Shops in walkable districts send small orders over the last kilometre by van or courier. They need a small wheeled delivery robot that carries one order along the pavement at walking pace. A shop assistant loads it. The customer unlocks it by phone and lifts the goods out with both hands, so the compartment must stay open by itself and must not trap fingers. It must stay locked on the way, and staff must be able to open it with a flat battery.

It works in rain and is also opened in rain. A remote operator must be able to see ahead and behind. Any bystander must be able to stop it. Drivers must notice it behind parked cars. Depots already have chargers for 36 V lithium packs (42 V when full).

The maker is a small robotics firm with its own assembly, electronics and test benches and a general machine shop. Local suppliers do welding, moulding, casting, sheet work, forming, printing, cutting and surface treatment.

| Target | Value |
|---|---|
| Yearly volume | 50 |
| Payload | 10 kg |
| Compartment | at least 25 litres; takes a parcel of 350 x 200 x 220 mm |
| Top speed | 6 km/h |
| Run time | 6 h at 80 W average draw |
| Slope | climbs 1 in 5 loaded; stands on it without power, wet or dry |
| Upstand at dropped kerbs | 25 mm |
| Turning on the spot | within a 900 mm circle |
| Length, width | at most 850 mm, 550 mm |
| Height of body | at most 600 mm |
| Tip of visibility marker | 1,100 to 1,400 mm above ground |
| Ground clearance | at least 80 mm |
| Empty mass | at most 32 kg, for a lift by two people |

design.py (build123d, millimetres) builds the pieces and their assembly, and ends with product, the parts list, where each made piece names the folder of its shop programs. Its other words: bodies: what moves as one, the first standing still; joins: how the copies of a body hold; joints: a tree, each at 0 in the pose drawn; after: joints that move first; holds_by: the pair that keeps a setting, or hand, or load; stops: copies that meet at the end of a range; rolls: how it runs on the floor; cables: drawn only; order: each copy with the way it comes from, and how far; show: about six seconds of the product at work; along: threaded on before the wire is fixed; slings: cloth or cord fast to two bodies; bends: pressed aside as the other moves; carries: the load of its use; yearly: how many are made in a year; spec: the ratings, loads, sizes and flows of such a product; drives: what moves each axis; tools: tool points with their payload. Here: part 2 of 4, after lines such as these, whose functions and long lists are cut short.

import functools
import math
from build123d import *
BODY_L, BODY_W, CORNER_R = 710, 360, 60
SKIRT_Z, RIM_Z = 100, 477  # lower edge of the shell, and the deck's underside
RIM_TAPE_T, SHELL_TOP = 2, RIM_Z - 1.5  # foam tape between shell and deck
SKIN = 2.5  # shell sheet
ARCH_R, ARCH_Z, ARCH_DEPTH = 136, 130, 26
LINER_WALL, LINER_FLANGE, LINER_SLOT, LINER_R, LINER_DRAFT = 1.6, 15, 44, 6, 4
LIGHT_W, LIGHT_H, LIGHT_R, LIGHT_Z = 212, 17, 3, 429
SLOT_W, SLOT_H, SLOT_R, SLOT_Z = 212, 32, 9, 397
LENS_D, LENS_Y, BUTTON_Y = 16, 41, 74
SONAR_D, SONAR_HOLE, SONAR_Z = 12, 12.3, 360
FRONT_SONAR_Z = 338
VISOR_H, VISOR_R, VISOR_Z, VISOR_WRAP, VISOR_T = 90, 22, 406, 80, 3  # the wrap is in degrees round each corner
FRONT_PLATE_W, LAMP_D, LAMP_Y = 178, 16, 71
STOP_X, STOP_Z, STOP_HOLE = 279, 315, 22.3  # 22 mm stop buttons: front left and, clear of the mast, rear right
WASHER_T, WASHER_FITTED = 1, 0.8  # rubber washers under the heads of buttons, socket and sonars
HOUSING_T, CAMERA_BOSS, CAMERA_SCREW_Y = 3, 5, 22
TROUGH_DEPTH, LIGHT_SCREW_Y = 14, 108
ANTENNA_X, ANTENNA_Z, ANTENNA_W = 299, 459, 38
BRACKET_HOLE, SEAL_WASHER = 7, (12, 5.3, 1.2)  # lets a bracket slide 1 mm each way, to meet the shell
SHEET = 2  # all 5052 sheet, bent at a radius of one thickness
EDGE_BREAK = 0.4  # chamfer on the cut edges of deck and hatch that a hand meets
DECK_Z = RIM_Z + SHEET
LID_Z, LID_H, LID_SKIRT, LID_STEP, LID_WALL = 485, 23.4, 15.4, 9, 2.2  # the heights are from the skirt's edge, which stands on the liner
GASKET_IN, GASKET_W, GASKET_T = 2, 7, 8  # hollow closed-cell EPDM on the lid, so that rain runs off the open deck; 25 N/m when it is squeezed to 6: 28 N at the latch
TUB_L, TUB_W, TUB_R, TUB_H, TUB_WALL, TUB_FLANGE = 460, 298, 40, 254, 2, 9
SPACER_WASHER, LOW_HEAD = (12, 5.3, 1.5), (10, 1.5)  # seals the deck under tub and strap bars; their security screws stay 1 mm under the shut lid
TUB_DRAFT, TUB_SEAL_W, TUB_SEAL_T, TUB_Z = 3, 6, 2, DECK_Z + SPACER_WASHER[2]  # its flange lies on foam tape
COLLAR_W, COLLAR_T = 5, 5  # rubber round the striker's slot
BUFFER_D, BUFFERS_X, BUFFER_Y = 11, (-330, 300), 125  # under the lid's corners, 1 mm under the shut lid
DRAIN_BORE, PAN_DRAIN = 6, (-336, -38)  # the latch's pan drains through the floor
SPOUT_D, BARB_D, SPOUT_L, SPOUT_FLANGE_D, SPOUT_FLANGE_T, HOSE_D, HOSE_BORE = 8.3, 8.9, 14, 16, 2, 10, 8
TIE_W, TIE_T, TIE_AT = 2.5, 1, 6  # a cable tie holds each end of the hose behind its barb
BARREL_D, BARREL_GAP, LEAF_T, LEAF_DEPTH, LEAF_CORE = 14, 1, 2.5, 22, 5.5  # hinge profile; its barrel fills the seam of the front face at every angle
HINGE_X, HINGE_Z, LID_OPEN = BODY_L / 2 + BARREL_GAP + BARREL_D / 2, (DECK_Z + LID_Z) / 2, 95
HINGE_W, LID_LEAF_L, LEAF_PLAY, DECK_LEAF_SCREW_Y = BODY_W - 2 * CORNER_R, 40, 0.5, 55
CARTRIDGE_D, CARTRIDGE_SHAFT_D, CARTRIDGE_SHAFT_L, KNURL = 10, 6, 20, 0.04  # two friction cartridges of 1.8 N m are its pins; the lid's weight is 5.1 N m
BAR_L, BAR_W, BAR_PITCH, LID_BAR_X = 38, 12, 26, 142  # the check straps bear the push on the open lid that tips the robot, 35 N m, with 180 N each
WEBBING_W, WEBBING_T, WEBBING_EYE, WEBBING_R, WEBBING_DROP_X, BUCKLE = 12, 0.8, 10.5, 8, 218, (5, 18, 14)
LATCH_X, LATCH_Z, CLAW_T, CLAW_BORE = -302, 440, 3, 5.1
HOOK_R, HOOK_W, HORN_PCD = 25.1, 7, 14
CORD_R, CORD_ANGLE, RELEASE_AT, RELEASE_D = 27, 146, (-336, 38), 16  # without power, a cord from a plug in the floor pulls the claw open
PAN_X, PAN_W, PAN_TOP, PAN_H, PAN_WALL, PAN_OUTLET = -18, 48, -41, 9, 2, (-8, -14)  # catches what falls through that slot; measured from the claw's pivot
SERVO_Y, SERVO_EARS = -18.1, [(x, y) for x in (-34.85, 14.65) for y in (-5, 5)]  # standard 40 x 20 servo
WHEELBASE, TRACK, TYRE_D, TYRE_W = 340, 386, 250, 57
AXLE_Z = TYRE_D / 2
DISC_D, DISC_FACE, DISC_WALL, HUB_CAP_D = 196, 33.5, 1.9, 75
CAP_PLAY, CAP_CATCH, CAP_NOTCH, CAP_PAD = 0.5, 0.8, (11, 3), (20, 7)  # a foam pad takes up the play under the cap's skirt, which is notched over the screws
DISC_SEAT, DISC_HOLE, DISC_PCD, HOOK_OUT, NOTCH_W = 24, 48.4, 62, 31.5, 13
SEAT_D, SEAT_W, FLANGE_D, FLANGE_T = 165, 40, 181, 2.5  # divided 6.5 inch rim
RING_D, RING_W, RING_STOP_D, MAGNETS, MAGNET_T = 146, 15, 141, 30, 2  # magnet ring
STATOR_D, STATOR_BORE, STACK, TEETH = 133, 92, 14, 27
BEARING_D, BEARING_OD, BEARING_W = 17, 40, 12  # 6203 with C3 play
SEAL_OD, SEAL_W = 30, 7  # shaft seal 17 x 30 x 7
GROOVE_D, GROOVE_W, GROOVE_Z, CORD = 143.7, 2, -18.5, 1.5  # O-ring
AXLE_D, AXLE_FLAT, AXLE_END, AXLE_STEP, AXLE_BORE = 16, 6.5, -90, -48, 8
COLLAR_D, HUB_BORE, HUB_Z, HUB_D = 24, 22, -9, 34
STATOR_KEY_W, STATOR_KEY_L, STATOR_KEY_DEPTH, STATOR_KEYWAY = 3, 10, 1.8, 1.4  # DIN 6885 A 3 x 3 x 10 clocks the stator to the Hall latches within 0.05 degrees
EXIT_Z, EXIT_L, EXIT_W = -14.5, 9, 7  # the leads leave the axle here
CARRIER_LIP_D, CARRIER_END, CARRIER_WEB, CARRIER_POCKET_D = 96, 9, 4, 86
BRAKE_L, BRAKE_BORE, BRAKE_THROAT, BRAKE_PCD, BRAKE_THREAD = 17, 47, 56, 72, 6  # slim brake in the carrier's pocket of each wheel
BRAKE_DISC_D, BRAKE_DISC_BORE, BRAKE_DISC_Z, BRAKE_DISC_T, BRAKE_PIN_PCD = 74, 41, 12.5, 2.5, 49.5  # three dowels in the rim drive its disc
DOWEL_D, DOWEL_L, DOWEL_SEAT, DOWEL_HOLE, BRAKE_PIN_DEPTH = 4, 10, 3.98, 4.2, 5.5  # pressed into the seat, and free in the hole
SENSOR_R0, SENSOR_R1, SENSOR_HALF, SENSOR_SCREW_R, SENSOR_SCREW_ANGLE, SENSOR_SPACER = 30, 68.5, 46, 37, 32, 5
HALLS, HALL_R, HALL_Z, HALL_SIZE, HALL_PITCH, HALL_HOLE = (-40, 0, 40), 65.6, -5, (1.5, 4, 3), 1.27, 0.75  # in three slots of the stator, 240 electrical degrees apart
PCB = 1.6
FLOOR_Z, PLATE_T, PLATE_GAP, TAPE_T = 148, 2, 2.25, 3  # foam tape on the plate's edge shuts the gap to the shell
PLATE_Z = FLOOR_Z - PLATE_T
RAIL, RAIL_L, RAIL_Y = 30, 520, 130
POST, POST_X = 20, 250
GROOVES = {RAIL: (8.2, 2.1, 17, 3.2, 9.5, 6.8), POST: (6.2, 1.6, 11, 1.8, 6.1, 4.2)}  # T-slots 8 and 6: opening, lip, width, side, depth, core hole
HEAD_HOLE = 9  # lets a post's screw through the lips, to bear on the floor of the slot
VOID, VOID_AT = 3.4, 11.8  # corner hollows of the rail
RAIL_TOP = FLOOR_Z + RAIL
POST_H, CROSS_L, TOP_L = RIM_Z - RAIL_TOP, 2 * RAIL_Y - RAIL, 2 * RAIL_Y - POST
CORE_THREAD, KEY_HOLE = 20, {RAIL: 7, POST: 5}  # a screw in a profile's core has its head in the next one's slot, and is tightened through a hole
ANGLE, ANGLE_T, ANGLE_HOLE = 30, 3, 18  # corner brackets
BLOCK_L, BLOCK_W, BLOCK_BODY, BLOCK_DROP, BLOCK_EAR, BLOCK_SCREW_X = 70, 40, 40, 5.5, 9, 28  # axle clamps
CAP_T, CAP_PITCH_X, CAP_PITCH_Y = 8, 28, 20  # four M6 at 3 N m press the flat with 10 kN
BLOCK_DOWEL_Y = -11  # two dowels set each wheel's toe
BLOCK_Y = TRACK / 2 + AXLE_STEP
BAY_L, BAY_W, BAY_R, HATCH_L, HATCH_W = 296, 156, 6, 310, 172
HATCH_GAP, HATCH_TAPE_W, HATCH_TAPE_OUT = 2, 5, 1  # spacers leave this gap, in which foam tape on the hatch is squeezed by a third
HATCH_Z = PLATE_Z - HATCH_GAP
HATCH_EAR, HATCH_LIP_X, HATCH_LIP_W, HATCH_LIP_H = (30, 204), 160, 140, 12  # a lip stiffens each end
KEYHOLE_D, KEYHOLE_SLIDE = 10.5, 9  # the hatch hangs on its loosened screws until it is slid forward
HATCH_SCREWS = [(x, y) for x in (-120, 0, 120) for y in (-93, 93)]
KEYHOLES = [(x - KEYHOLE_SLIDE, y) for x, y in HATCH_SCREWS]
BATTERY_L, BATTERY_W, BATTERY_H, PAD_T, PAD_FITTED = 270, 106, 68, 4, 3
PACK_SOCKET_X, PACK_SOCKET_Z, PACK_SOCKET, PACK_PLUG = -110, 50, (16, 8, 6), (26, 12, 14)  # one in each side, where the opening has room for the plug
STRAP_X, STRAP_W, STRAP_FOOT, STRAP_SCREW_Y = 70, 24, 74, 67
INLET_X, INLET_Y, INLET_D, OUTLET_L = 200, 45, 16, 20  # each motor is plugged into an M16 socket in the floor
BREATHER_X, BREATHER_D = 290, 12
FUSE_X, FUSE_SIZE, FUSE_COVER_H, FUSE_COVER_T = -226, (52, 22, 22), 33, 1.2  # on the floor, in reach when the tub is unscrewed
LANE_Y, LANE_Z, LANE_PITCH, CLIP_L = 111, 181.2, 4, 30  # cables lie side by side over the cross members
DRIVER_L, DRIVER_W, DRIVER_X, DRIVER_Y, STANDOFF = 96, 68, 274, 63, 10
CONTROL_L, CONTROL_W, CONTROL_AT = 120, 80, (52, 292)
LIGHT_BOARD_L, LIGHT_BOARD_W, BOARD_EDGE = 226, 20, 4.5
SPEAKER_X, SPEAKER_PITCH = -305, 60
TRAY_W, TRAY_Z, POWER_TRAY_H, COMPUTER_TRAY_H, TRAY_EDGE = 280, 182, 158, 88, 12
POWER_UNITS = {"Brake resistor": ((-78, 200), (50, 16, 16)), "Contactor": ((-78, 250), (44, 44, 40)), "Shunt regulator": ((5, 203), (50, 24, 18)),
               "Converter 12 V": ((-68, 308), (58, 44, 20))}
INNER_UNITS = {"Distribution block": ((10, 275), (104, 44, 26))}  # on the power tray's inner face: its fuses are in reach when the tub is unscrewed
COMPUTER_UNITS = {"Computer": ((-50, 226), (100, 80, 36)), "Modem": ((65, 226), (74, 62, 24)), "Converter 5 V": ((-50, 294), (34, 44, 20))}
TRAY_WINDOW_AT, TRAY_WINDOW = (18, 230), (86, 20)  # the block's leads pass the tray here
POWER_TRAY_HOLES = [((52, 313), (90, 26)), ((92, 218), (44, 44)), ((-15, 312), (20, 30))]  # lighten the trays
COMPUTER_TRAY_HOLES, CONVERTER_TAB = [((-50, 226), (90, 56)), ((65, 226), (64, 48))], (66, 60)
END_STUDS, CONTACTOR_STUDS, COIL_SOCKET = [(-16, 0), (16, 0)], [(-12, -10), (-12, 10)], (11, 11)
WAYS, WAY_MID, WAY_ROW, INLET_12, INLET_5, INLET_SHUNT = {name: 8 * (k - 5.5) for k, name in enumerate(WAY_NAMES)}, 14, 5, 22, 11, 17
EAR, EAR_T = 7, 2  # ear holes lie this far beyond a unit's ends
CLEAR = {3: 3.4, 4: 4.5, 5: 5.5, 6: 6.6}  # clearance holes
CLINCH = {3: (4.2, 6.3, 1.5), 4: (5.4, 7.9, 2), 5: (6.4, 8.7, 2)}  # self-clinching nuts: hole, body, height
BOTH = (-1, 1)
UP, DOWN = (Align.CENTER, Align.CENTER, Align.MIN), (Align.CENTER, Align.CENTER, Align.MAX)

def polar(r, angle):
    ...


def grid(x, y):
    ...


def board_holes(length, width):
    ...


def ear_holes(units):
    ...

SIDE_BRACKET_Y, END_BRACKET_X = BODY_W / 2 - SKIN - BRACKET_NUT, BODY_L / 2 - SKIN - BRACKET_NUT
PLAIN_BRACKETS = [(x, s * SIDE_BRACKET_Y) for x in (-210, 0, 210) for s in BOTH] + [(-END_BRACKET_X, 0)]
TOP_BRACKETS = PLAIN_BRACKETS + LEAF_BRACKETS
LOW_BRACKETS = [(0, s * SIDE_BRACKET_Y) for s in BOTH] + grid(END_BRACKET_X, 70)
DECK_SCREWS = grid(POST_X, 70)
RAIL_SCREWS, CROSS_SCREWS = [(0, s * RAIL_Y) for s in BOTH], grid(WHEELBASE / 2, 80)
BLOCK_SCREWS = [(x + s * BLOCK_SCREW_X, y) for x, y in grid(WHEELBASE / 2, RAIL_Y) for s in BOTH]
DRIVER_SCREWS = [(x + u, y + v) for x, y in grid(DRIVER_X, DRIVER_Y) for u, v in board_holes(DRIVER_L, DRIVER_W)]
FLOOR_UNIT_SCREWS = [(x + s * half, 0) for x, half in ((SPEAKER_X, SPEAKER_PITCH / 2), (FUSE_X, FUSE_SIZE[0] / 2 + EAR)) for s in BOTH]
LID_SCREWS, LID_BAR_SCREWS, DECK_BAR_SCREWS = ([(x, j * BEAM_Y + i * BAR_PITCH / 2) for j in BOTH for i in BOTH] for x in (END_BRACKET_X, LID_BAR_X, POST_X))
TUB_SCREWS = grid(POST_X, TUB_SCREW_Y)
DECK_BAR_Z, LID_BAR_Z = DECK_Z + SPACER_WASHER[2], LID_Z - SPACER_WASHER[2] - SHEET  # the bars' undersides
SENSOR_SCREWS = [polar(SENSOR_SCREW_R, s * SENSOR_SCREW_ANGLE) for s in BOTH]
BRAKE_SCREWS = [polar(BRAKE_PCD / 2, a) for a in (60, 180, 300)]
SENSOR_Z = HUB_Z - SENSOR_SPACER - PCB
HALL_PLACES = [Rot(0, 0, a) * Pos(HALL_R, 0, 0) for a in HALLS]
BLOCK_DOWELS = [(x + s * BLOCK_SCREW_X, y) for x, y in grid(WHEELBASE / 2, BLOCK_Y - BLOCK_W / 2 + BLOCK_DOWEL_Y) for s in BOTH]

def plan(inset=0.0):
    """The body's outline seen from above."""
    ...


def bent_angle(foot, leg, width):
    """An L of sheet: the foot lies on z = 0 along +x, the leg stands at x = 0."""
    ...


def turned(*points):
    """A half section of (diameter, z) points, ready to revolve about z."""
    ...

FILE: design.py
@functools.cache
def disc_form(wall):
    """All that lies under the wheel disc's face, or under its back with wall."""
    floor, face, well, edge = DISC_SEAT + DISC_WALL - wall, DISC_FACE - wall, HUB_CAP_D / 2, DISC_D / 2
    with BuildPart() as form:
        with BuildSketch(Plane.XZ) as section:
            Polygon((0, DISC_SEAT - 2), (edge + 20, DISC_SEAT - 2), (edge + 20, face - 6.6), (edge - 12, face), (well + 1.5 + wall * 0.7, face), (well - 1 + wall * 0.7, floor), (0, floor), align=None)
            corners = section.vertices().filter_by(lambda v: 0 < v.X < edge).sort_by(Axis.X)
            for corner, radius in zip(corners, (1 + wall, 4 - wall, 40 - wall)):
                fillet(section.vertices().sort_by_distance(corner)[0], radius)
        revolve(axis=Axis.Z)
    return form.part


def disc_opening():
    """The hole round the rim's boss, with three notches for the hub cap's hooks."""
    with BuildSketch(mode=Mode.PRIVATE) as opening:
        Circle(DISC_HOLE / 2)
        with PolarLocations(HOOK_OUT - 6, 3, start_angle=60):
            RectangleRounded(12, NOTCH_W, 2.5)
    return opening.sketch


def make_wheel_disc():
    with BuildPart() as disc:
        add(disc_form(0))
        add(disc_form(DISC_WALL), mode=Mode.SUBTRACT)
        with BuildSketch():
            Circle(DISC_D / 2)
            add(disc_opening(), mode=Mode.SUBTRACT)
            with PolarLocations(DISC_PCD / 2, 3):
                Circle(CLEAR[4] / 2, mode=Mode.SUBTRACT)
        extrude(amount=2 * DISC_FACE, mode=Mode.INTERSECT)
    return disc.part


CAP_INSIDE = DISC_FACE + 1.2  # the crown of the dome's back


def make_hub_cap():
    r, floor = HUB_CAP_D / 2, DISC_SEAT + DISC_WALL + CAP_PLAY
    with BuildPart() as cap:
        with BuildSketch(Plane.XZ):
            with BuildLine():
                TangentArc((0, DISC_FACE + 3), (r, DISC_FACE - 1), tangent=(1, 0))
                Polyline((r, DISC_FACE - 1), (r, DISC_FACE - 2.2), (r - 1.6, floor), (r - 2.6, floor), (r - 2.6, DISC_FACE - 2.2))
                TangentArc((0, CAP_INSIDE), (r - 2.6, DISC_FACE - 2.2), tangent=(1, 0))
                Line((0, CAP_INSIDE), (0, DISC_FACE + 3))
            make_face()
        revolve(axis=Axis.Z)
        with Locations((0, 0, floor)), PolarLocations(r, 3):
            Box(CAP_NOTCH[0], CAP_NOTCH[0], 2 * CAP_NOTCH[1], mode=Mode.SUBTRACT)
        out, barb, tip = HOOK_OUT - 0.3, HOOK_OUT + CAP_CATCH, DISC_SEAT - 3.8
        with BuildSketch(*[Plane.XZ.rotated((0, 0, a)) for a in (60, 180, 300)]):  # three snap hooks, which the pad draws against the disc's back
            Polygon((out - 1.1, DISC_FACE - 0.5), (out - 1.1, tip), (out - 0.3, tip), (barb, DISC_SEAT - 0.8), (barb, DISC_SEAT), (out, DISC_SEAT), (out, DISC_FACE - 0.5), align=None)
        extrude(amount=3.5, both=True)
    return cap.part


def make_sensor_board():
    with BuildPart() as board:
        with BuildSketch() as outline:
            Circle(SENSOR_R1)
            Circle(SENSOR_R0, mode=Mode.SUBTRACT)
            Polygon((0, 0), polar(2 * SENSOR_R1, -SENSOR_HALF), polar(2 * SENSOR_R1, SENSOR_HALF), align=None, mode=Mode.INTERSECT)
            with Locations(*SENSOR_SCREWS):
                Circle(3.2 / 2, mode=Mode.SUBTRACT)
            with Locations(*HALL_PLACES), GridLocations(0, HALL_PITCH, 1, 3):
                Circle(HALL_HOLE / 2, mode=Mode.SUBTRACT)
        extrude(amount=PCB)
    return board.part


# ---------------------------------------------------------------- Frame

def profile_outline(size):
    """The corners of a square profile with a T-slot in each face."""
    opening, lip, width, side, depth, _ = GROOVES[size]
    h = size / 2
    half = [(h - 0.8, h), (opening / 2, h), (opening / 2, h - lip), (width / 2, h - lip), (width / 2, h - lip - side), (width / 2 - depth + lip + side, h - depth)]
    face = half + [(-x, y) for x, y in half[::-1]]
    return face + [(-y, x) for x, y in face] + [(-x, -y) for x, y in face] + [(y, -x) for x, y in face]


def profile_bar(size, length, thread=0, tapped_ends=()):
    """A length of profile from z = 0 upward, with its core tapped at some ends."""
    with BuildPart(mode=Mode.PRIVATE) as bar:
        with BuildSketch():
            Polygon(*profile_outline(size), align=None)
            Circle(GROOVES[size][-1] / 2, mode=Mode.SUBTRACT)
            if size == RAIL:
                with Locations(*grid(VOID_AT, VOID_AT)):
                    Rectangle(VOID, VOID, mode=Mode.SUBTRACT)
        extrude(amount=length)
        for z in tapped_ends:
            with Locations((0, 0, z)):
                Cylinder(thread / 2, 2 * CORE_THREAD, mode=Mode.SUBTRACT)
    return bar.part


def make_rail():
    with BuildPart() as rail:
        add(profile_bar(RAIL, RAIL_L))
        with Locations(*[Location((0, 0, RAIL_L / 2 + s * WHEELBASE / 2), (0, 90, 0)) for s in BOTH]):
            Hole(KEY_HOLE[RAIL] / 2)
        with Locations(*[Location((0, -RAIL / 2, RAIL_L / 2 + s * POST_X), (90, 0, 0)) for s in BOTH]):
            CounterBoreHole(CLEAR[5] / 2, HEAD_HOLE / 2, 4)
    return rail.part


def make_cross_member():
    with BuildPart() as member:
        add(profile_bar(RAIL, CROSS_L, 8, (0, CROSS_L)))
    return member.part


def make_post():
    with BuildPart() as post:
        add(profile_bar(POST, POST_H, 5, (0,)))
        with Locations(Location((0, 0, POST_H - POST / 2), (90, 0, 0))):
            Hole(KEY_HOLE[POST] / 2)
    return post.part


def make_top_member():
    with BuildPart() as member:
        add(profile_bar(POST, TOP_L, 5, (0, TOP_L)))
    return member.part


def make_corner_bracket():
    with BuildPart() as bracket:
        with BuildSketch():
            Rectangle(ANGLE, ANGLE_T, align=Align.MIN)
            Rectangle(ANGLE_T, ANGLE, align=Align.MIN)
        extrude(amount=POST / 2, both=True)
        with Locations(Location((ANGLE_HOLE, 0, 0), (90, 0, 0))):
            Hole(CLEAR[6] / 2)
        with Locations(Location((0, ANGLE_HOLE, 0), (0, 90, 0))):
            Hole(CLEAR[5] / 2)
    return bracket.part


def floor_outline(gap):
    """Follows the inside of the shell, the liners' flanges and the liners at this distance."""
    half, depth = math.sqrt((ARCH_R + LINER_WALL) ** 2 - (FLOOR_Z - TAPE_T - ARCH_Z) ** 2) + gap, ARCH_DEPTH + LINER_WALL + gap
    with BuildSketch(mode=Mode.PRIVATE) as notch:
        Trapezoid(2 * half, depth, 90 - LINER_DRAFT, align=(Align.CENTER, Align.MIN))
        fillet(notch.vertices().group_by(Axis.Y)[-1], LINER_R + LINER_WALL + gap)
        mirror(about=Plane.XZ)
    with BuildSketch(mode=Mode.PRIVATE) as outline:
        add(plan(SKIN + gap))
        with Locations(*[(s * WHEELBASE / 2, 0) for s in BOTH]):
            Rectangle(2 * (ARCH_R + LINER_FLANGE + gap), BODY_W, mode=Mode.SUBTRACT)
        add(plan(SKIN + LINER_WALL + gap))
        with Locations(*grid(WHEELBASE / 2, BODY_W / 2)):
            add(notch.sketch, mode=Mode.SUBTRACT)
    return outline.sketch


def make_base_plate():
    with BuildPart() as plate:
        with BuildSketch():
            add(floor_outline(PLATE_GAP))
            RectangleRounded(BAY_L, BAY_W, BAY_R, mode=Mode.SUBTRACT)
            for places, d in ((RAIL_SCREWS + CROSS_SCREWS + BLOCK_SCREWS, CLEAR[6]), (LOW_BRACKETS, BRACKET_HOLE), (HATCH_SCREWS, CLINCH[5][0]),
                              (FLOOR_UNIT_SCREWS, CLINCH[4][0]), (DRIVER_SCREWS, CLINCH[3][0]), (grid(INLET_X, INLET_Y), INLET_D + 0.3),
                              ([(BREATHER_X, 0)], BREATHER_D + 0.3), (BLOCK_DOWELS, DOWEL_HOLE), ([PAN_DRAIN], BARB_D + 0.4), ([RELEASE_AT], RELEASE_D + 0.3)):
                with Locations(*places):
                    Circle(d / 2, mode=Mode.SUBTRACT)
            with Locations((SPEAKER_X, 0)), HexLocations(4, 4, 4):  # loudspeaker grille
                Circle(2, mode=Mode.SUBTRACT)
        extrude(amount=PLATE_T)
    return plate.part


BLOCK_TOP, BLOCK_SCREW_Y = PLATE_Z - AXLE_Z, RAIL_Y - BLOCK_Y + BLOCK_W / 2


def make_axle_block():
    """The axle lies along y through the origin; its flat stands 1 mm proud below, for the cap to press."""
    with BuildPart() as block:
        with Locations((0, 0, BLOCK_TOP)):
            Box(BLOCK_BODY, BLOCK_W, BLOCK_TOP + BLOCK_DROP, align=DOWN)
            Box(BLOCK_L, BLOCK_W, BLOCK_EAR, align=DOWN)
        with Locations(Rotation(90, 0, 0)):
            Hole(AXLE_D / 2)  # 16 H7
        with Locations(Plane.XZ.offset(-BLOCK_W / 2)):
            Cone(AXLE_D / 2 + 0.3, AXLE_D / 2, 0.3, align=UP, mode=Mode.SUBTRACT)
        with GridLocations(CAP_PITCH_X, CAP_PITCH_Y, 2, 2):
            Hole(3)  # M6
        with Locations(*[(s * BLOCK_SCREW_X, BLOCK_SCREW_Y) for s in BOTH]):
            Hole(CLEAR[6] / 2)
        with Locations(*[(s * BLOCK_SCREW_X, BLOCK_DOWEL_Y) for s in BOTH]):
            Hole(DOWEL_SEAT / 2)
    return block.part


def make_axle_cap():
    with BuildPart() as cap:
        with BuildSketch():
            RectangleRounded(BLOCK_BODY + 8, BLOCK_W, 5)
            with GridLocations(CAP_PITCH_X, CAP_PITCH_Y, 2, 2):
                Circle(CLEAR[6] / 2, mode=Mode.SUBTRACT)
        extrude(amount=CAP_T)
    return cap.part


def hatch_outline():
    """Its flat part, with an ear round each keyhole."""
    with BuildSketch(mode=Mode.PRIVATE) as outline:
        RectangleRounded(HATCH_L, HATCH_W, 10)
        with Locations(*{(x - KEYHOLE_SLIDE / 2, 0) for x, _ in HATCH_SCREWS}):
            RectangleRounded(*HATCH_EAR, 8)
        with Locations(*HATCH_SCREWS):
            SlotCenterPoint((-KEYHOLE_SLIDE / 2, 0), (0, 0), CLEAR[5], mode=Mode.SUBTRACT)
        with Locations(*KEYHOLES):
            Circle(KEYHOLE_D / 2, mode=Mode.SUBTRACT)
        with Locations(*grid(STRAP_X, STRAP_SCREW_Y)):
            Circle(CLINCH[4][0] / 2, mode=Mode.SUBTRACT)
    return outline.sketch


def make_hatch():
    with BuildPart() as hatch:
        extrude(hatch_outline(), amount=SHEET, dir=(0, 0, 1))
        with Locations(*[Plane((s * HATCH_LIP_X, 0, SHEET), (-s, 0, 0), (0, 0, -1)) for s in BOTH]):
            add(bent_angle(HATCH_LIP_H, HATCH_LIP_H, HATCH_LIP_W))
        lip_tips, *faces = hatch.faces().filter_by(Plane.XY).group_by(Axis.Z)
        sides = [edge for (face,) in faces for edge in face.outer_wire().edges() if abs(edge.center().Y) > HATCH_LIP_W / 2 + SHEET]
        chamfer([*sides, *lip_tips.edges()], EDGE_BREAK)
        for face in (Plane.XY.offset(SHEET), Plane.XY.reverse()):  # the keyholes' mouths, which lead the screws' heads in
            with Locations(*KEYHOLES), Locations(face):
                CounterSinkHole(KEYHOLE_D / 2, KEYHOLE_D / 2 + EDGE_BREAK, SHEET, 90)
    return hatch.part


STRAP_IN, STRAP_H = BATTERY_W / 2 + 0.3, PAD_FITTED + BATTERY_H


def make_battery_strap():
    """A hat that presses the pack into its pad; its length lies along x."""
    with BuildPart() as strap:
        with BuildSketch(Plane.XZ) as section:
            Polygon((0, STRAP_H), (STRAP_IN, STRAP_H), (STRAP_IN, 0), (STRAP_FOOT, 0), (STRAP_FOOT, SHEET), (STRAP_IN + SHEET, SHEET), (STRAP_IN + SHEET, STRAP_H + SHEET), (0, STRAP_H + SHEET), align=None)
            for corner, radius in (((STRAP_IN, STRAP_H), SHEET), ((STRAP_IN + SHEET, SHEET), SHEET), ((STRAP_IN, 0), 2 * SHEET), ((STRAP_IN + SHEET, STRAP_H + SHEET), 2 * SHEET)):
                fillet(section.vertices().sort_by_distance((*corner, 0))[0], radius)
        extrude(amount=STRAP_W / 2, both=True)
        with Locations((STRAP_SCREW_Y, 0, 0)):
            Hole(CLEAR[4] / 2)
        mirror(about=Plane.YZ)
    return strap.part


def make_battery_pad():
    """Foam tape that sticks on both sides."""
    with BuildPart() as pad:
        with BuildSketch():
            RectangleRounded(BATTERY_L - 10, BATTERY_W - 6, 6)
        extrude(amount=PAD_T)
    return pad.part


def tray_screws(height):
    return [(s * RAIL_Y, z) for s in BOTH for z in (TRAY_Z + TRAY_EDGE, TRAY_Z + height - TRAY_EDGE)]


CONTROL_SCREWS = [(CONTROL_AT[0] + u, CONTROL_AT[1] + v) for u, v in board_holes(CONTROL_L, CONTROL_W)]


def tray(height, units, holes, standoffs=()):
    """A shear panel between two posts, drawn in the robot's y and z."""
    with BuildPart(mode=Mode.PRIVATE) as panel:
        with BuildSketch():
            with Locations((0, TRAY_Z + height / 2)):
                RectangleRounded(TRAY_W, height, 6)
            if "Converter 5 V" in units:
                y, z = units["Converter 5 V"][0]
                with Locations((y, z - CONVERTER_TAB[1] / 4)):
                    RectangleRounded(*CONVERTER_TAB, 6)
            for place, size in holes:
                with Locations(place):
                    RectangleRounded(*size, 8, mode=Mode.SUBTRACT)
            with Locations((0, TRAY_Z)):
                SlotOverall(2 * LANE_Y + 12, 8, mode=Mode.SUBTRACT)  # cables pass under it
            for places, d in ((tray_screws(height), CLEAR[5]), (ear_holes(units), CLINCH[4][0]), (standoffs, CLINCH[3][0])):
                if places:
                    with Locations(*places):
                        Circle(d / 2, mode=Mode.SUBTRACT)
        extrude(amount=SHEET)
    return panel.part


def make_power_tray():
    with BuildPart() as panel:
        add(tray(POWER_TRAY_H, POWER_UNITS | INNER_UNITS, POWER_TRAY_HOLES, CONTROL_SCREWS))
        with BuildSketch():
            with Locations(TRAY_WINDOW_AT):
                SlotOverall(*TRAY_WINDOW)
        extrude(amount=SHEET, mode=Mode.SUBTRACT)
    return panel.part


def make_computer_tray():
    with BuildPart() as panel:
        add(tray(COMPUTER_TRAY_H, COMPUTER_UNITS, COMPUTER_TRAY_HOLES))
    return panel.part


def bare_board(length, width, holes):
    with BuildPart(mode=Mode.PRIVATE) as board:
        with BuildSketch():
            RectangleRounded(length, width, 2)
            with Locations(*holes):
                Circle(3.2 / 2, mode=Mode.SUBTRACT)
        extrude(amount=PCB)
    return board.part


def make_driver_board():
    return bare_board(DRIVER_L, DRIVER_W, board_holes(DRIVER_L, DRIVER_W))


def make_control_board():
    return bare_board(CONTROL_L, CONTROL_W, board_holes(CONTROL_L, CONTROL_W))


def make_light_board():
    return bare_board(LIGHT_BOARD_L, LIGHT_BOARD_W, [(s * LIGHT_SCREW_Y, 0) for s in BOTH])


# ---------------------------------------------------------------- Bought parts

def ring(outside, bore, height):
    with BuildPart() as part:
        Cylinder(outside / 2, height, align=UP)
        if bore:
            Hole(bore / 2)
    return part.part


def sealing_washer(outside, bore):
    """z = 0 is the underside of the head that presses it."""
    with BuildPart() as washer:
        with Locations((0, 0, -WASHER_FITTED / 2)):
            Cylinder(outside / 2, WASHER_T)
        Hole(bore / 2)
    return washer.part


def screw(d, length, head, height, key, domed=False):
    with BuildPart() as part:
        with BuildSketch(Plane.XZ):
            with BuildLine():
                Polyline(((0.22 if domed else 0.4) * head, height), (0, height), (0, -length), (0.4 * d, -length), (d / 2, 0.1 * d - length), (d / 2, 0),
                         (head / 2, 0), (head / 2, (0.15 if domed else 0.88) * height))
                if domed:
                    RadiusArc((head / 2, 0.15 * height), (0.22 * head, height), -0.6 * head)
                else:
                    Line((head / 2, 0.88 * height), (0.4 * head, height))
            make_face()
        revolve(axis=Axis.Z)
        with BuildSketch(Plane.XY.offset(height)):
            RegularPolygon(key / 2, 6, major_radius=False)
        extrude(amount=-0.55 * height, mode=Mode.SUBTRACT)
    return part.part


def cap_screw(d, length):
    head, key = {4: (7, 3), 5: (8.5, 4), 6: (10, 5)}[d]
    return screw(d, length, head, d, key)


def button_screw(d, length):
    head, key = {3: (5.7, 2), 4: (7.6, 2.5), 5: (9.5, 3), 6: (10.5, 4), 8: (14, 5)}[d]
    return screw(d, length, head, 0.55 * d, key, domed=True)


def security_screw():
    # Its pinned star socket is drawn as a hexagon
    return screw(5, 10, *LOW_HEAD, 3)


def tapping_screw():
    with BuildPart() as part:
        revolve(turned((0, -9.5), (0.6, -9.5), (2.9, -7.2), (2.9, 0), (5.5, 0), (5.5, 1.4), (3.6, 2.4), (0, 2.4)), Axis.Z)
        with Locations((0, 0, 2.4)), PolarLocations(0, 2, angular_range=180):
            Box(3, 0.7, 2.4, mode=Mode.SUBTRACT)
    return part.part


def nut(d, flats, height):
    with BuildPart() as part:
        with BuildSketch():
            RegularPolygon(flats / 2, 6, major_radius=False)
            Circle(d / 2, mode=Mode.SUBTRACT)
        extrude(amount=height)
    return part.part


def clinch_nut(d):
    shank, body, height = CLINCH[d]
    with BuildPart() as part:
        revolve(turned((d, -0.9), (shank, -0.9), (shank, 0), (body, 0), (body, height), (d, height)), Axis.Z)
    return part.part


def insert():
    with BuildPart() as part:
        Cylinder(3, 7, align=DOWN)
        Hole(2.5)
    return part.part


def hammer_nut(size):
    """A leaf spring presses on the slot's floor, so that the nut stays where it is set."""
    d, length, width, thick, bevel, rib = {RAIL: (6, 16, 7.8, 4.2, 1.8, 1.6), POST: (5, 10, 5.8, 3.1, 1, 1.3)}[size]
    floor = GROOVES[size][1] - GROOVES[size][4]
    with BuildPart() as part:
        Box(width, length, thick, align=DOWN)
        chamfer(part.edges().filter_by(Axis.X).group_by(Axis.Z)[0], bevel)
        Box(width, width, rib, align=UP)
        Hole(d / 2)
        with BuildSketch(Plane.XZ):
            Polygon((width / 2, 0.5 - thick), (width, floor), (width + 2, floor), (width + 2, floor + 0.3), (width, floor + 0.3), (width / 2, 0.9 - thick), align=None)
        extrude(amount=2, both=True)
    return part.part


def dowel():
    with BuildPart() as part:
        Cylinder(DOWEL_D / 2, DOWEL_L, align=UP)
        chamfer(part.edges().filter_by(GeomType.CIRCLE), 0.4)
    return part.part


def make_tyre():
    """Flat-free tyre with four grooves and notched shoulders; it is stretched 2 mm onto its seat, and squeezed 1 mm between the flanges."""
    r, w, bore, bead = TYRE_D / 2, TYRE_W / 2, SEAT_D / 2 - 1, SEAT_W / 2 + 0.5
    with BuildPart() as tyre:
        with BuildSketch(Plane.XZ):
            with BuildLine():
                Polyline((bore, 0), (bore, bead), (FLANGE_D / 2 + 0.5, bead), (FLANGE_D / 2 + 2, w - 3))
                ThreePointArc((FLANGE_D / 2 + 2, w - 3), (r - 21, w), (r - 5, w - 9))
                TangentArc((r, 0), (r - 5, w - 9), tangent=(0, 1))
                mirror(about=Plane.XZ)
            make_face()
            with Locations((r, -5), (r, 5), (r - 2.3, -14), (r - 2.3, 14)):
                Rectangle(5, 2, mode=Mode.SUBTRACT)
        revolve(axis=Axis.Z)
        with Locations((0, 0, -w + 7), (0, 0, w - 7)), PolarLocations(r - 3.5, 36, start_angle=5):
            Box(9, 2, 10, mode=Mode.SUBTRACT)
    return tyre.part


TOOTH_W, YOKE_D, SHOE_D = 6, 102, 128


def make_stator_stack():
    with BuildPart() as stack:
        with BuildSketch():
            Circle(STATOR_D / 2)
            Circle(SHOE_D / 2, mode=Mode.SUBTRACT)
            with PolarLocations(STATOR_D / 2, TEETH):
                Rectangle(8, 2.5, mode=Mode.SUBTRACT)
            Circle(YOKE_D / 2)
            with PolarLocations((YOKE_D + SHOE_D) / 4, TEETH, start_angle=180 / TEETH):
                Rectangle((SHOE_D - YOKE_D) / 2 + 2, TOOTH_W)
            Circle(STATOR_BORE / 2, mode=Mode.SUBTRACT)
            Rectangle(STATOR_BORE / 2 + STATOR_KEYWAY, STATOR_KEY_W + 0.03, align=(Align.MAX, Align.CENTER), mode=Mode.SUBTRACT)  # keyway, under a tooth
        extrude(amount=STACK / 2, both=True)
        with Locations((0, 0, HALL_Z + HALL_SIZE[2] / 2 + 0.2)), Locations(*HALL_PLACES):  # notches for the Hall latches
            Box(HALL_SIZE[0] + 0.4, HALL_SIZE[1] + 0.5, STACK, align=DOWN, mode=Mode.SUBTRACT)
    return stack.part


def make_hall_latch():
    """Flat TO-92 case that faces the magnets across the air gap; its legs reach through the sensor board."""
    with BuildPart() as latch:
        with Locations((0, 0, HALL_Z)):
            Box(*HALL_SIZE)
            with GridLocations(0, HALL_PITCH, 1, 3):
                Box(0.4, 0.5, HALL_Z - SENSOR_Z + 0.6, align=DOWN)
    return latch.part

def make_stator_winding():
    """A coil on each tooth, and the ring of links between them."""
    with BuildPart(mode=Mode.PRIVATE) as coil:
        with BuildSketch(Plane.YZ.offset(YOKE_D / 2 + 0.6)):
            RectangleRounded(TOOTH_W + 5.4, STACK + 8, 4)
            Rectangle(TOOTH_W + 0.1, STACK + 0.1, mode=Mode.SUBTRACT)
        extrude(amount=(SHOE_D - YOKE_D) / 2 - 1.2)
    with BuildPart() as winding:
        with PolarLocations(0, TEETH, start_angle=180 / TEETH):
            add(coil.part)
        revolve(turned((YOKE_D - 3, -STACK / 2 - 3.5), (YOKE_D + 3, -STACK / 2 - 3.5), (YOKE_D + 3, -STACK / 2 - 1), (YOKE_D - 3, -STACK / 2 - 1)), Axis.Z)
    return winding.part


def make_magnet_ring():
    """Thin magnets inside a steel ring, which carries their flux from pole to pole."""
    with BuildPart() as rotor:
        with BuildSketch():
            Circle(RING_D / 2)
            Circle(STATOR_D / 2 + 0.5, mode=Mode.SUBTRACT)
            with PolarLocations(STATOR_D / 2 + 0.5, MAGNETS):
                Rectangle(2 * MAGNET_T, 1.2, mode=Mode.SUBTRACT)  # gaps between the magnets
        extrude(amount=RING_W / 2, both=True)
    return rotor.part


def make_brake():
    """Magnet body, armature and counter plate, which springs close on the disc; z = 0 is its back."""
    d, low, high = CARRIER_POCKET_D - 0.1, BRAKE_DISC_Z - 0.05, BRAKE_DISC_Z + BRAKE_DISC_T + 0.05
    with BuildPart() as brake:
        revolve(turned((BRAKE_BORE, 0), (d - 1, 0), (d, 0.5), (d, BRAKE_L), (BRAKE_THROAT, BRAKE_L), (BRAKE_THROAT, high), (d - 3, high), (d - 3, low),
                       (BRAKE_THROAT, low), (BRAKE_THROAT, low - 2.5), (BRAKE_BORE, low - 2.5)), Axis.Z)
        with Locations(*BRAKE_SCREWS):
            Cylinder(2, BRAKE_THREAD, align=UP, mode=Mode.SUBTRACT)  # M4
    return brake.part


def make_brake_disc():
    """Friction disc, whose hub floats on the rim's dowels."""
    with BuildPart() as disc:
        revolve(turned((BRAKE_DISC_BORE, BRAKE_DISC_Z), (BRAKE_DISC_D, BRAKE_DISC_Z), (BRAKE_DISC_D, BRAKE_DISC_Z + BRAKE_DISC_T), (BRAKE_THROAT - 0.6, BRAKE_DISC_Z + BRAKE_DISC_T),
                       (BRAKE_THROAT - 0.6, BRAKE_L), (BRAKE_DISC_BORE, BRAKE_L)), Axis.Z)
        with Locations((0, 0, BRAKE_L)), PolarLocations(BRAKE_PIN_PCD / 2, 3):
            CounterSinkHole(DOWEL_HOLE / 2, DOWEL_HOLE / 2 + 0.4, counter_sink_angle=90)
    return disc.part


def make_shaft_seal():
    # As fitted: the oversize of its rubber jacket and the stretch of its lip are left out
    with BuildPart() as seal:
        revolve(turned((29, 0), (SEAL_OD, 0.7), (SEAL_OD, 6.3), (29, SEAL_W), (26.5, SEAL_W), (26.5, 2), (21.2, 2), (21.2, 3.8), (22.6, 4.6), (21.2, 6.6), (20.2, 6.6), (BEARING_D, 5), (19.9, 2), (20, 0)), Axis.Z)
    return seal.part


def make_o_ring():
    with BuildPart() as seal:
        Torus((GROOVE_D + CORD) / 2, CORD / 2)
    return seal.part


def parallel_key(width, length):
    with BuildPart() as key:
        with BuildSketch():
            SlotOverall(length, width)
        extrude(amount=width)
    return key.part


def make_hinge_cartridge():
    """Its body is as long as the lid's leaf."""
    # Its knurl is drawn as a plain oversize
    d = CARTRIDGE_D + KNURL
    with BuildPart() as body:
        revolve(turned((CARTRIDGE_SHAFT_D + 0.1, 0), (d - 1, 0), (d, 1), (d, LID_LEAF_L), (0, LID_LEAF_L), (0, CARTRIDGE_SHAFT_L), (CARTRIDGE_SHAFT_D + 0.1, CARTRIDGE_SHAFT_L)), Axis.Z)
    return body.part


def make_hinge_shaft():
    d, tip = CARTRIDGE_SHAFT_D + KNURL, -LEAF_PLAY - CARTRIDGE_SHAFT_L
    with BuildPart() as shaft:
        revolve(turned((0, tip), (d - 1, tip), (d, tip + 1), (d, -LEAF_PLAY), (CARTRIDGE_SHAFT_D, -LEAF_PLAY), (CARTRIDGE_SHAFT_D, CARTRIDGE_SHAFT_L), (0, CARTRIDGE_SHAFT_L)), Axis.Z)
    return shaft.part


DECK_BAR_R, LID_BAR_R = HINGE_X - POST_X, HINGE_X - LID_BAR_X
STRAP_TAUT = math.sqrt(DECK_BAR_R ** 2 + LID_BAR_R ** 2 - 2 * DECK_BAR_R * LID_BAR_R * math.cos(math.radians(LID_OPEN)))


def make_check_strap():
    """A loop of webbing round both bars, closed by its buckle. Under the shut lid it hangs doubled into the tub; it is taut when the lid is open."""
    level, start, end = TUB_Z + TUB_WALL + WEBBING_T, POST_X - WEBBING_EYE, LID_BAR_X + WEBBING_EYE
    right, left, top = WEBBING_DROP_X, end + WEBBING_R, level - WEBBING_R
    curved = math.pi * (WEBBING_R + (right - left) / 2)
    low = top - (STRAP_TAUT - 2 * WEBBING_EYE - (start - right - WEBBING_R) - curved) / 2
    with BuildPart() as strap:
        with BuildSketch(Plane.XZ):
            with BuildLine():
                Line((start, level), (right + WEBBING_R, level))
                RadiusArc((right + WEBBING_R, level), (right, top), -WEBBING_R)
                Line((right, top), (right, low))
                ThreePointArc((right, low), ((right + left) / 2, low - (right - left) / 2), (left, low))
                Line((left, low), (left, top))
                RadiusArc((left, top), (end, level), -WEBBING_R)
                offset(amount=WEBBING_T, kind=Kind.ARC)
            make_face()
            for x, z, way in ((POST_X, DECK_BAR_Z, -1), (LID_BAR_X, LID_BAR_Z, 1)):
                half, under, over = way * (BAR_W / 2 + WEBBING_T), z - WEBBING_T, z + SHEET + WEBBING_T
                eye = [(x - half, under), (x + half, under), (x + way * WEBBING_EYE, level - WEBBING_T), (x + way * WEBBING_EYE, level + WEBBING_T), (x + half, over), (x - half, over)]
                Polygon(*eye[::way], align=None)
                with Locations((x, z + SHEET / 2)):
                    Rectangle(BAR_W, SHEET, mode=Mode.SUBTRACT)
        extrude(amount=WEBBING_W / 2, both=True)
        with Locations((left, 0, (top + low) / 2)):
            Box(*BUCKLE)
    return strap.part


INLET_FLANGE, INLET_SPIGOT, INLET_BARREL = 3, 8, 14
PLUG_DROP = PLATE_Z - WASHER_FITTED - AXLE_Z  # the plug's outlet is level with the axle


def make_motor_socket():
    """Its flange stands on z = 0, with the coupling thread above and the fixing thread below."""
    with BuildPart() as socket:
        Cylinder(INLET_D / 2 + 2.5, INLET_FLANGE, align=UP)
        Cylinder(INLET_D / 2, INLET_FLANGE + INLET_SPIGOT, align=UP)
        Cylinder(INLET_D / 2, INLET_BARREL, align=DOWN)
    return socket.part


def make_motor_plug():
    """Coupling ring, elbow and clamp, about its socket's origin; the lead leaves along +x."""
    with BuildPart() as plug:
        revolve(turned((0, INLET_FLANGE + INLET_SPIGOT), (INLET_D, INLET_FLANGE + INLET_SPIGOT), (INLET_D, INLET_FLANGE + 1), (20, INLET_FLANGE + 1), (20, 13), (15, 13),
                       (15, PLUG_DROP + 5), (11, PLUG_DROP + 7), (0, PLUG_DROP + 7)), Axis.Z)
        with Locations(Location((0, 0, PLUG_DROP), (0, 90, 0))):
            Cylinder(4.8, OUTLET_L, align=UP)
    return plug.part


def make_axle_grommet():
    """Grips the motor's lead and shuts the axle's bore round it; z = 0 is the axle's end."""
    with BuildPart() as grommet:
        revolve(turned((5.6, -2), (11, -2), (11, 0), (AXLE_BORE + 0.4, 0), (AXLE_BORE + 0.4, 9), (AXLE_BORE - 0.4, 10), (5.6, 10)), Axis.Z)
    return grommet.part


def make_floor_tape():
    with BuildPart() as tape:
        with BuildSketch():
            add(floor_outline(PLATE_GAP - TAPE_T))
            add(floor_outline(PLATE_GAP), mode=Mode.SUBTRACT)
        extrude(amount=-TAPE_T)
    return tape.part


def make_rim_tape():
    with BuildPart() as tape:
        with BuildSketch():
            add(plan())
            add(plan(SKIN), mode=Mode.SUBTRACT)
        extrude(amount=-RIM_TAPE_T)
    return tape.part


def make_gasket():
    """It hangs under the lid from z = 0; at the front it runs behind the hinge's leaves."""
    # Its hollow is left out
    with BuildPart() as gasket:
        with BuildSketch():
            with Locations((-LEAF_DEPTH / 2, 0)):
                RectangleRounded(BODY_L - LEAF_DEPTH - 2 * GASKET_IN, BODY_W - 2 * GASKET_IN, CORNER_R - GASKET_IN)
            offset(amount=-GASKET_W, mode=Mode.SUBTRACT)
        extrude(amount=-GASKET_T)
        fillet(gasket.edges().group_by(Axis.Z)[0], 3)
    return gasket.part


def make_tub_tape():
    with BuildPart() as tape:
        with BuildSketch():
            RectangleRounded(TUB_L + 4 + 2 * TUB_SEAL_W, TUB_W + 4 + 2 * TUB_SEAL_W, TUB_R + 2 + TUB_SEAL_W)
            offset(amount=-TUB_SEAL_W, mode=Mode.SUBTRACT)
        extrude(amount=TUB_SEAL_T)
    return tape.part


def make_edge_guard():
    """Lines the power tray's window."""
    with BuildPart() as guard:
        with BuildSketch(Plane.XY.offset(SHEET / 2)):
            SlotOverall(*TRAY_WINDOW)
            offset(amount=-1, mode=Mode.SUBTRACT)
        extrude(amount=SHEET, both=True)
    return guard.part


def make_buffer():
    with BuildPart() as buffer:
        Cone(0.42 * BUFFER_D, BUFFER_D / 2, COLLAR_T, align=DOWN)
    return buffer.part


def make_drain_valve():
    """A duckbill that lets water out, but no spray or insects in; its stem goes into a spout from z = 0."""
    # Its slit is left out
    with BuildPart() as valve:
        with BuildSketch():
            Circle(DRAIN_BORE / 2 + 0.5)
        with BuildSketch(Plane.XY.offset(-10)):
            Ellipse(DRAIN_BORE / 2 + 1, 0.6)
        loft()
        Cylinder(DRAIN_BORE / 2 + 2, 1, align=DOWN)
        Cylinder(DRAIN_BORE / 2 + 0.15, 5, align=UP)
        with Locations((0, 0, 5)):
            Hole(DRAIN_BORE / 2 - 1, 7)
    return valve.part


def make_release_plug():
    """A blanking plug with a key socket; the cord is tied through its end."""
    with BuildPart() as plug:
        add(panel_part(21, 3, RELEASE_D, 12))
        with BuildSketch(Plane.XY.offset(3)):
            RegularPolygon(4, 6, major_radius=False)
        extrude(amount=-5, mode=Mode.SUBTRACT)
    return plug.part


HOSE_Z = FLOOR_Z + 1  # where the hose ends
PAN_SPOUT = (LATCH_X + PAN_OUTLET[0], PAN_OUTLET[1], LATCH_Z + PAN_TOP - PAN_H - 1)


def make_pan_hose():
    """It steps back from the pan to the rear wall, clear of the power tray."""
    with BuildPart() as hose:
        with BuildLine():
            FilletPolyline((*PAN_DRAIN, HOSE_Z), (*PAN_DRAIN, 305), (*PAN_SPOUT[:2], 358), PAN_SPOUT, radius=4 * HOSE_D)
        with BuildSketch(Plane((*PAN_DRAIN, HOSE_Z))):
            Circle(HOSE_D / 2)
            Circle(HOSE_BORE / 2, mode=Mode.SUBTRACT)
        sweep()
    return hose.part


def make_hose_tie():
    """As drawn tight, a little into the hose."""
    with BuildPart() as tie:
        Cylinder(HOSE_D / 2 + TIE_T - 0.2, TIE_W)
        with Locations((HOSE_D / 2 + 2, 0, 0)):
            Box(3.5, 4.5, 4.5)
        Hole(HOSE_D / 2 - 0.2)
    return tie.part


def make_hatch_tape():
    """On the hatch's face, where it bears on the floor round the battery's opening."""
    out = HATCH_TAPE_OUT + HATCH_TAPE_W
    with BuildPart() as tape:
        with BuildSketch():
            RectangleRounded(BAY_L + 2 * out, BAY_W + 2 * out, BAY_R + out)
            offset(amount=-HATCH_TAPE_W, mode=Mode.SUBTRACT)
        extrude(amount=TAPE_T)
    return tape.part


def make_lead_sleeve():
    """Lines the axle's window, so that the leads don't chafe."""
    with BuildPart() as sleeve:
        with BuildSketch(Plane.YZ.offset(AXLE_BORE / 2)):
            with Locations((0, EXIT_Z)):
                SlotOverall(EXIT_L, EXIT_W, rotation=90)
                SlotOverall(EXIT_L - 1, EXIT_W - 1, rotation=90, mode=Mode.SUBTRACT)
        extrude(amount=10)
    return sleeve.part


def make_cable_clip():
    """A flat C that is open toward +x; z = 0 is its adhesive face."""
    with BuildPart() as clip:
        with BuildSketch(Plane.XZ):
            with Locations((0, 3.2)):
                RectangleRounded(CLIP_L, 6.4, 1)
                RectangleRounded(CLIP_L - 3, 4.2, 0.6, mode=Mode.SUBTRACT)
                Rectangle(CLIP_L, 0.8, align=(Align.MIN, Align.CENTER), mode=Mode.SUBTRACT)
        extrude(amount=10, both=True)
    return clip.part


def make_servo_case():
    with BuildPart() as case:
        with BuildSketch(Plane.XY.offset(-26.7)):
            with Locations((-10.1, 0)):
                RectangleRounded(40.4, 20, 1)
        extrude(amount=36.7)
        with BuildSketch():
            with Locations((-10.1, 0)):
                RectangleRounded(54.5, 20, 1.6)
            with Locations(*SERVO_EARS):
                Circle(1.6, mode=Mode.SUBTRACT)  # with their eyelets
        extrude(amount=2.5)
        with Locations((0, 0, 10)):
            Cylinder(6.5, 1.6, align=UP)
        with Locations((0, 0, 11.6)):
            Hole(3, 2)
    return case.part


def spline():
    with BuildSketch(mode=Mode.PRIVATE) as teeth:
        Polygon(*[polar(2.95 if k % 2 else 2.65, 360 * k / 50) for k in range(50)], align=None)
    return teeth.sketch


def make_servo_output():
    with BuildPart() as output:
        Cylinder(2.95, 2.2, align=UP)
        extrude(spline(), amount=5.8)
    return output.part


def make_servo_horn():
    with BuildPart() as horn:
        revolve(turned((3.2, 0), (9, 0), (9, 1.5), (20, 1.5), (20, 4.5), (3.2, 4.5)), Axis.Z)
        extrude(spline(), amount=3.3, mode=Mode.SUBTRACT)
        with PolarLocations(HORN_PCD / 2, 4):
            Hole(1.5)
    return horn.part


def panel_part(head, rise, barrel, depth, face=0):
    """A button, lamp, socket or sensor for a round hole: the head on z = 0, the threaded barrel below."""
    with BuildPart() as part:
        Cylinder(head / 2, rise, align=UP)
        chamfer(part.edges().group_by(Axis.Z)[-1], 0.4 * rise)
        Cylinder(barrel / 2, depth, align=DOWN)
        if face:
            with BuildSketch(Plane.XY.offset(rise)):
                Circle(face / 2 + 0.5)
                Circle(face / 2, mode=Mode.SUBTRACT)
            extrude(amount=-0.8, mode=Mode.SUBTRACT)
    return part.part


def make_stop_button():
    with BuildPart() as button:
        revolve(turned((0, -40), (21, -40), (21, -14), (22, -14), (22, 0), (29.5, 0), (29.5, 11), (20, 11), (20, 17), (40, 19), (40, 26), (32, 31), (0, 33)), Axis.Z)
    return button.part


def make_camera():
    """Stereo module: a plate with two lens barrels in front and its processor's can and USB socket behind."""
    with BuildPart() as camera:
        with BuildSketch():
            RectangleRounded(2 * LENS_Y + 22, 24, 4)
            with Locations(*[(s * CAMERA_SCREW_Y, 0) for s in BOTH]):
                Circle(1.6, mode=Mode.SUBTRACT)
        extrude(amount=3)
        Box(30, 20, 12, align=UP)
        with Locations(*[(s * LENS_Y, 0, 0) for s in BOTH]):
            Cylinder(LENS_D / 2, SKIN + HOUSING_T + CAMERA_BOSS - 0.5, align=DOWN)
        chamfer(camera.edges().group_by(Axis.Z)[0], 1.5)
        with Locations((0, 0, 12)):
            Box(9, 3.4, 5, align=DOWN, mode=Mode.SUBTRACT)
    return camera.part


def eared_unit(size, fins=0, studs=(), sockets=()):
    """A cased unit on two ears, with cooling fins, stud terminals or sockets (x, y, length, width) in its face."""
    length, width, height = size
    with BuildPart() as unit:
        with BuildSketch():
            RectangleRounded(length + 4 * EAR - 2, 14, 4)
            with Locations(*[(s * (length / 2 + EAR), 0) for s in BOTH]):
                Circle(CLEAR[4] / 2, mode=Mode.SUBTRACT)
        extrude(amount=EAR_T)
        with BuildSketch():
            RectangleRounded(length, width, 3)
        extrude(amount=height)
        if fins:
            with Locations((0, 0, height)), GridLocations(5, 0, fins, 1):
                Box(3, width, height / 3, align=DOWN, mode=Mode.SUBTRACT)
        for x, y in studs:
            with Locations((x, y, height)):
                Cylinder(4, 2, align=UP)
                Cylinder(2, 6, align=UP)
        for x, y, a, b in sockets:
            with Locations((x, y, height)):
                Box(a, b, 6, align=DOWN, mode=Mode.SUBTRACT)
    return unit.part


def make_fuse_cover():
    """Clips over both studs; a notch lets each lead out."""
    length, width, height = FUSE_SIZE
    with BuildPart() as cover:
        with BuildSketch(Plane.XY.offset(height / 2)):
            RectangleRounded(length + 2 * FUSE_COVER_T, width + 2 * FUSE_COVER_T, 3 + FUSE_COVER_T)
        extrude(amount=FUSE_COVER_H + FUSE_COVER_T - height / 2)
        with BuildSketch():
            RectangleRounded(length, width, 3)
        extrude(amount=FUSE_COVER_H, mode=Mode.SUBTRACT)
        with Locations((END_STUDS[0][0], width / 2, FUSE_COVER_H), (length / 2, -width / 4 - 1, FUSE_COVER_H)):
            Box(8, 8, FUSE_COVER_H, align=DOWN, mode=Mode.SUBTRACT)
    return cover.part


def make_distribution_block():
    """Blade fuses stand in its face; each way has a plus and a minus terminal in its lower side."""
    size = INNER_UNITS["Distribution block"][1]
    with BuildPart() as block:
        add(eared_unit(size))
        with Locations(*[(x, 0, size[2]) for name, x in WAYS.items() if name not in ("pack", "contactor in", "contactor out")]):
            Box(4, 11, 3, align=UP)
        with Locations(*[(x, -size[1] / 2, WAY_MID) for x in WAYS.values()]):
            Box(5, 12, 2 * WAY_ROW + 5, mode=Mode.SUBTRACT)
    return block.part


def make_speaker():
    with BuildPart() as speaker:
        with BuildSketch():
            SlotOverall(SPEAKER_PITCH + 10, 12)
            with Locations(*[(s * SPEAKER_PITCH / 2, 0) for s in BOTH]):
                Circle(CLEAR[4] / 2, mode=Mode.SUBTRACT)
        extrude(amount=EAR_T)
        revolve(turned((0, 0), (50, 0), (50, 4), (32, 11), (26, 11), (26, 19), (0, 19)), Axis.Z)
        Cone(22, 8, 7, align=UP, mode=Mode.SUBTRACT)
    return speaker.part


def make_battery():
    with BuildPart() as pack:
        Box(BATTERY_L, BATTERY_W, BATTERY_H, align=UP)
        fillet(pack.edges(), 4)
        with Locations(*[Plane((PACK_SOCKET_X, s * BATTERY_W / 2, PACK_SOCKET_Z), (1, 0, 0), (0, s, 0)) for s in BOTH]):
            Box(*PACK_SOCKET, align=DOWN, mode=Mode.SUBTRACT)  # power on the right, charge and signals on the left
    return pack.part


def make_pack_plug():
    """z = 0 lies on the pack; the leads leave along +x."""
    with BuildPart() as plug:
        Box(*PACK_PLUG, align=UP)
        fillet(plug.edges().filter_by(Axis.Z), 2)
        Box(*PACK_SOCKET, align=DOWN)
    return plug.part


def make_antenna():
    with BuildPart() as antenna:
        Box(ANTENNA_W, ANTENNA_W, 13, align=UP)
        fillet(antenna.edges().filter_by(Axis.Z), 6)
        fillet(antenna.edges().group_by(Axis.Z)[-1], 3)
    return antenna.part


# ---------------------------------------------------------------- Places

X, Y, Z = Vector(1, 0, 0), Vector(0, 1, 0), Vector(0, 0, 1)


def at(point, z=Z, x=None):
    """A place whose z axis points along z."""
    return Location(Plane(point, x_dir=x, z_dir=z))


def flat(points, height, z=Z):
    return [at((x, y, height), z, X) for x, y in points]


def within(frames, *places):
    return [frame * place for frame in frames for place in places]


def round_of(pcd, count, height, z=Z):
    return [at((*polar(pcd / 2, 360 * k / count), height), z) for k in range(count)]


def sign(v):
    return 1 if v > 0 else -1


def inward(x, y):
    """The way in from the shell at a bracket."""
    return Y * -sign(y) if abs(y) == SIDE_BRACKET_Y else X * -sign(x)


CORNERS = grid(1, 1)  # rear right, rear left, front right, front left
WHEEL_NAMES = ["rear right wheel", "rear left wheel", "front right wheel", "front left wheel"]
WHEELS = [at((i * WHEELBASE / 2, j * TRACK / 2, AXLE_Z), Y * j, -Z) for i, j in CORNERS]
BLOCKS = [at((i * WHEELBASE / 2, j * (BLOCK_Y - BLOCK_W / 2), AXLE_Z), Z, X * j) for i, j in CORNERS]
ARCHES = [at((i * WHEELBASE / 2, j * BODY_W / 2, ARCH_Z), Y * -j, X * j) for i, j in CORNERS]
REAR, FRONT = at((-BODY_L / 2, 0, SLOT_Z), X, Y), at((BODY_L / 2, 0, VISOR_Z), -X, -Y)
SERVO = at((LATCH_X, SERVO_Y, LATCH_Z), Y, Z)
CLAW = at((LATCH_X, CLAW_T / 2, LATCH_Z), -Y, X)
REAR_TRAY_X, FRONT_TRAY_X = -POST_X - POST / 2 - SHEET, POST_X + POST / 2 + SHEET  # the faces that carry the units
DRIVERS = [at((i * DRIVER_X, j * DRIVER_Y, PLATE_Z + STANDOFF), Z, X * i) for i, j in CORNERS]
CONTROL, TAIL_LIGHT = at((REAR_TRAY_X + SHEET - STANDOFF, *CONTROL_AT), -X, -Y), REAR * at((0, LIGHT_Z - SLOT_Z, TROUGH_DEPTH + PCB), -Z, -X)
CAMERA_DEPTH = SKIN + HOUSING_T + CAMERA_BOSS
RAIL_LIP, POST_LIP = GROOVES[RAIL][1], GROOVES[POST][1]
TOP_Z = RIM_Z - POST / 2
BRACKET_HOLES = [(Vector(x, y, RIM_Z), -Z) for x, y in TOP_BRACKETS] + [(Vector(x, y, FLOOR_Z), Z) for x, y in LOW_BRACKETS]
CARTRIDGES = [at((HINGE_X, s * (HINGE_W / 2 - LID_LEAF_L), HINGE_Z), Y * s) for s in BOTH]
UNIT_EARS = [(Vector(x, y, z), way) for units, x, way in ((POWER_UNITS, REAR_TRAY_X, -X), (INNER_UNITS, REAR_TRAY_X + SHEET, X), (COMPUTER_UNITS, FRONT_TRAY_X, X))
             for y, z in ear_holes(units)]
TRAY_HOLES = [(Vector(REAR_TRAY_X, y, z), -X) for y, z in tray_screws(POWER_TRAY_H)] + [(Vector(FRONT_TRAY_X, y, z), X) for y, z in tray_screws(COMPUTER_TRAY_H)]
ON_WASHER = Pos(0, 0, WASHER_FITTED)
SONARS = within([at((-BODY_L / 2, 0, SONAR_Z), -X), at((BODY_L / 2, 0, FRONT_SONAR_Z), X)], ON_WASHER)
LAMPS = within([FRONT * at((s * LAMP_Y, 0, -VISOR_T), -Z) for s in BOTH], ON_WASHER)
POWER_BUTTON, CHARGE_SOCKET, *STOP_BUTTONS = within([REAR * at((BUTTON_Y, 0, 0), -Z), REAR * at((-BUTTON_Y, 0, 0), -Z),
                                                     *[at((s * STOP_X, s * BODY_W / 2, STOP_Z), Y * s) for s in (1, -1)]], ON_WASHER)


AXLE_EXITS = [Vector(i * WHEELBASE / 2, j * (TRACK / 2 + AXLE_END - 15), AXLE_Z) for i, j in CORNERS]  # where each lead turns toward its plug
INLETS = [at((x, y, PLATE_Z - WASHER_FITTED), -Z, turn - Vector(x, y, AXLE_Z)) for (x, y), turn in zip(grid(INLET_X, INLET_Y), AXLE_EXITS)]
BREATHER, FUSE = at((BREATHER_X, 0, PLATE_Z - WASHER_FITTED), -Z), Pos(FUSE_X, 0, FLOOR_Z)
RELEASE = at((*RELEASE_AT, PLATE_Z - WASHER_FITTED), -Z)
BRAKES = within(WHEELS, Pos(0, 0, HUB_Z + CARRIER_WEB))
PACK_PLUGS = [at((PACK_SOCKET_X, s * BATTERY_W / 2, HATCH_Z + PAD_FITTED + PACK_SOCKET_Z), Y * s, X) for s in BOTH]
SHELL_SEATS = flat(PLAIN_BRACKETS, DECK_Z) + flat(LOW_BRACKETS, PLATE_Z, -Z)
SLOT_SEATS = {"Tray": [at(p, way) for p, way in TRAY_HOLES], "Deck": flat(DECK_SCREWS, DECK_Z)}
SPACER_SEATS = flat(TUB_SCREWS + DECK_BAR_SCREWS, DECK_Z) + flat(LID_BAR_SCREWS, LID_Z, -Z)
OVER_WASHER, OVER_SEAL = Pos(0, 0, 1), Pos(0, 0, SEAL_WASHER[2])


def on_tray(name):
    if name in INNER_UNITS:
        return at((REAR_TRAY_X + SHEET, *INNER_UNITS[name][0]), X, Y)
    return at((REAR_TRAY_X, *POWER_UNITS[name][0]), -X, -Y) if name in POWER_UNITS else at((FRONT_TRAY_X, *COMPUTER_UNITS[name][0]), X, Y)


def behind(places, panel):
    """Where the nuts of panel parts sit."""
    return within(places, at((0, 0, -panel), -Z))


def copies(shape, places):
    return [place * shape for place in places]


if __name__ == "__main__":
    assembly = Compound(children=[
        # Frame
        Pos(0, 0, PLATE_Z) * make_base_plate(),  # Base plate-1
        Pos(0, 0, FLOOR_Z) * make_floor_tape(),  # Floor seal-1
        *copies(make_rail(), [at((-RAIL_L / 2, s * RAIL_Y, FLOOR_Z + RAIL / 2), X, Y) for s in BOTH]),  # Rail
        *copies(make_cross_member(), [at((s * WHEELBASE / 2, -CROSS_L / 2, FLOOR_Z + RAIL / 2), Y, X) for s in BOTH]),  # Cross member
        *copies(button_screw(8, 20), [at((i * WHEELBASE / 2, j * (CROSS_L / 2 + RAIL_LIP), FLOOR_Z + RAIL / 2), Y * j) for i, j in CORNERS]),  # Cross member screw
        *copies(hammer_nut(RAIL), [at((x, y, FLOOR_Z + RAIL_LIP), -Z, X) for x, y in RAIL_SCREWS + BLOCK_SCREWS]),  # Rail nut
        *copies(hammer_nut(RAIL), [at((i * (POST_X - POST / 2 - ANGLE_HOLE), j * RAIL_Y, RAIL_TOP - RAIL_LIP), Z, X) for i, j in CORNERS]),  # Rail nut
        *copies(hammer_nut(RAIL), [at((x, y, FLOOR_Z + RAIL_LIP), -Z, Y) for x, y in CROSS_SCREWS]),  # Cross member nut
        *copies(button_screw(6, 10), flat(RAIL_SCREWS + CROSS_SCREWS, PLATE_Z, -Z)),  # Plate screw
        *copies(make_post(), flat(grid(POST_X, RAIL_Y), RAIL_TOP)),  # Post
        *copies(cap_screw(5, 35), flat(grid(POST_X, RAIL_Y), FLOOR_Z + GROOVES[RAIL][4], -Z)),  # Post screw
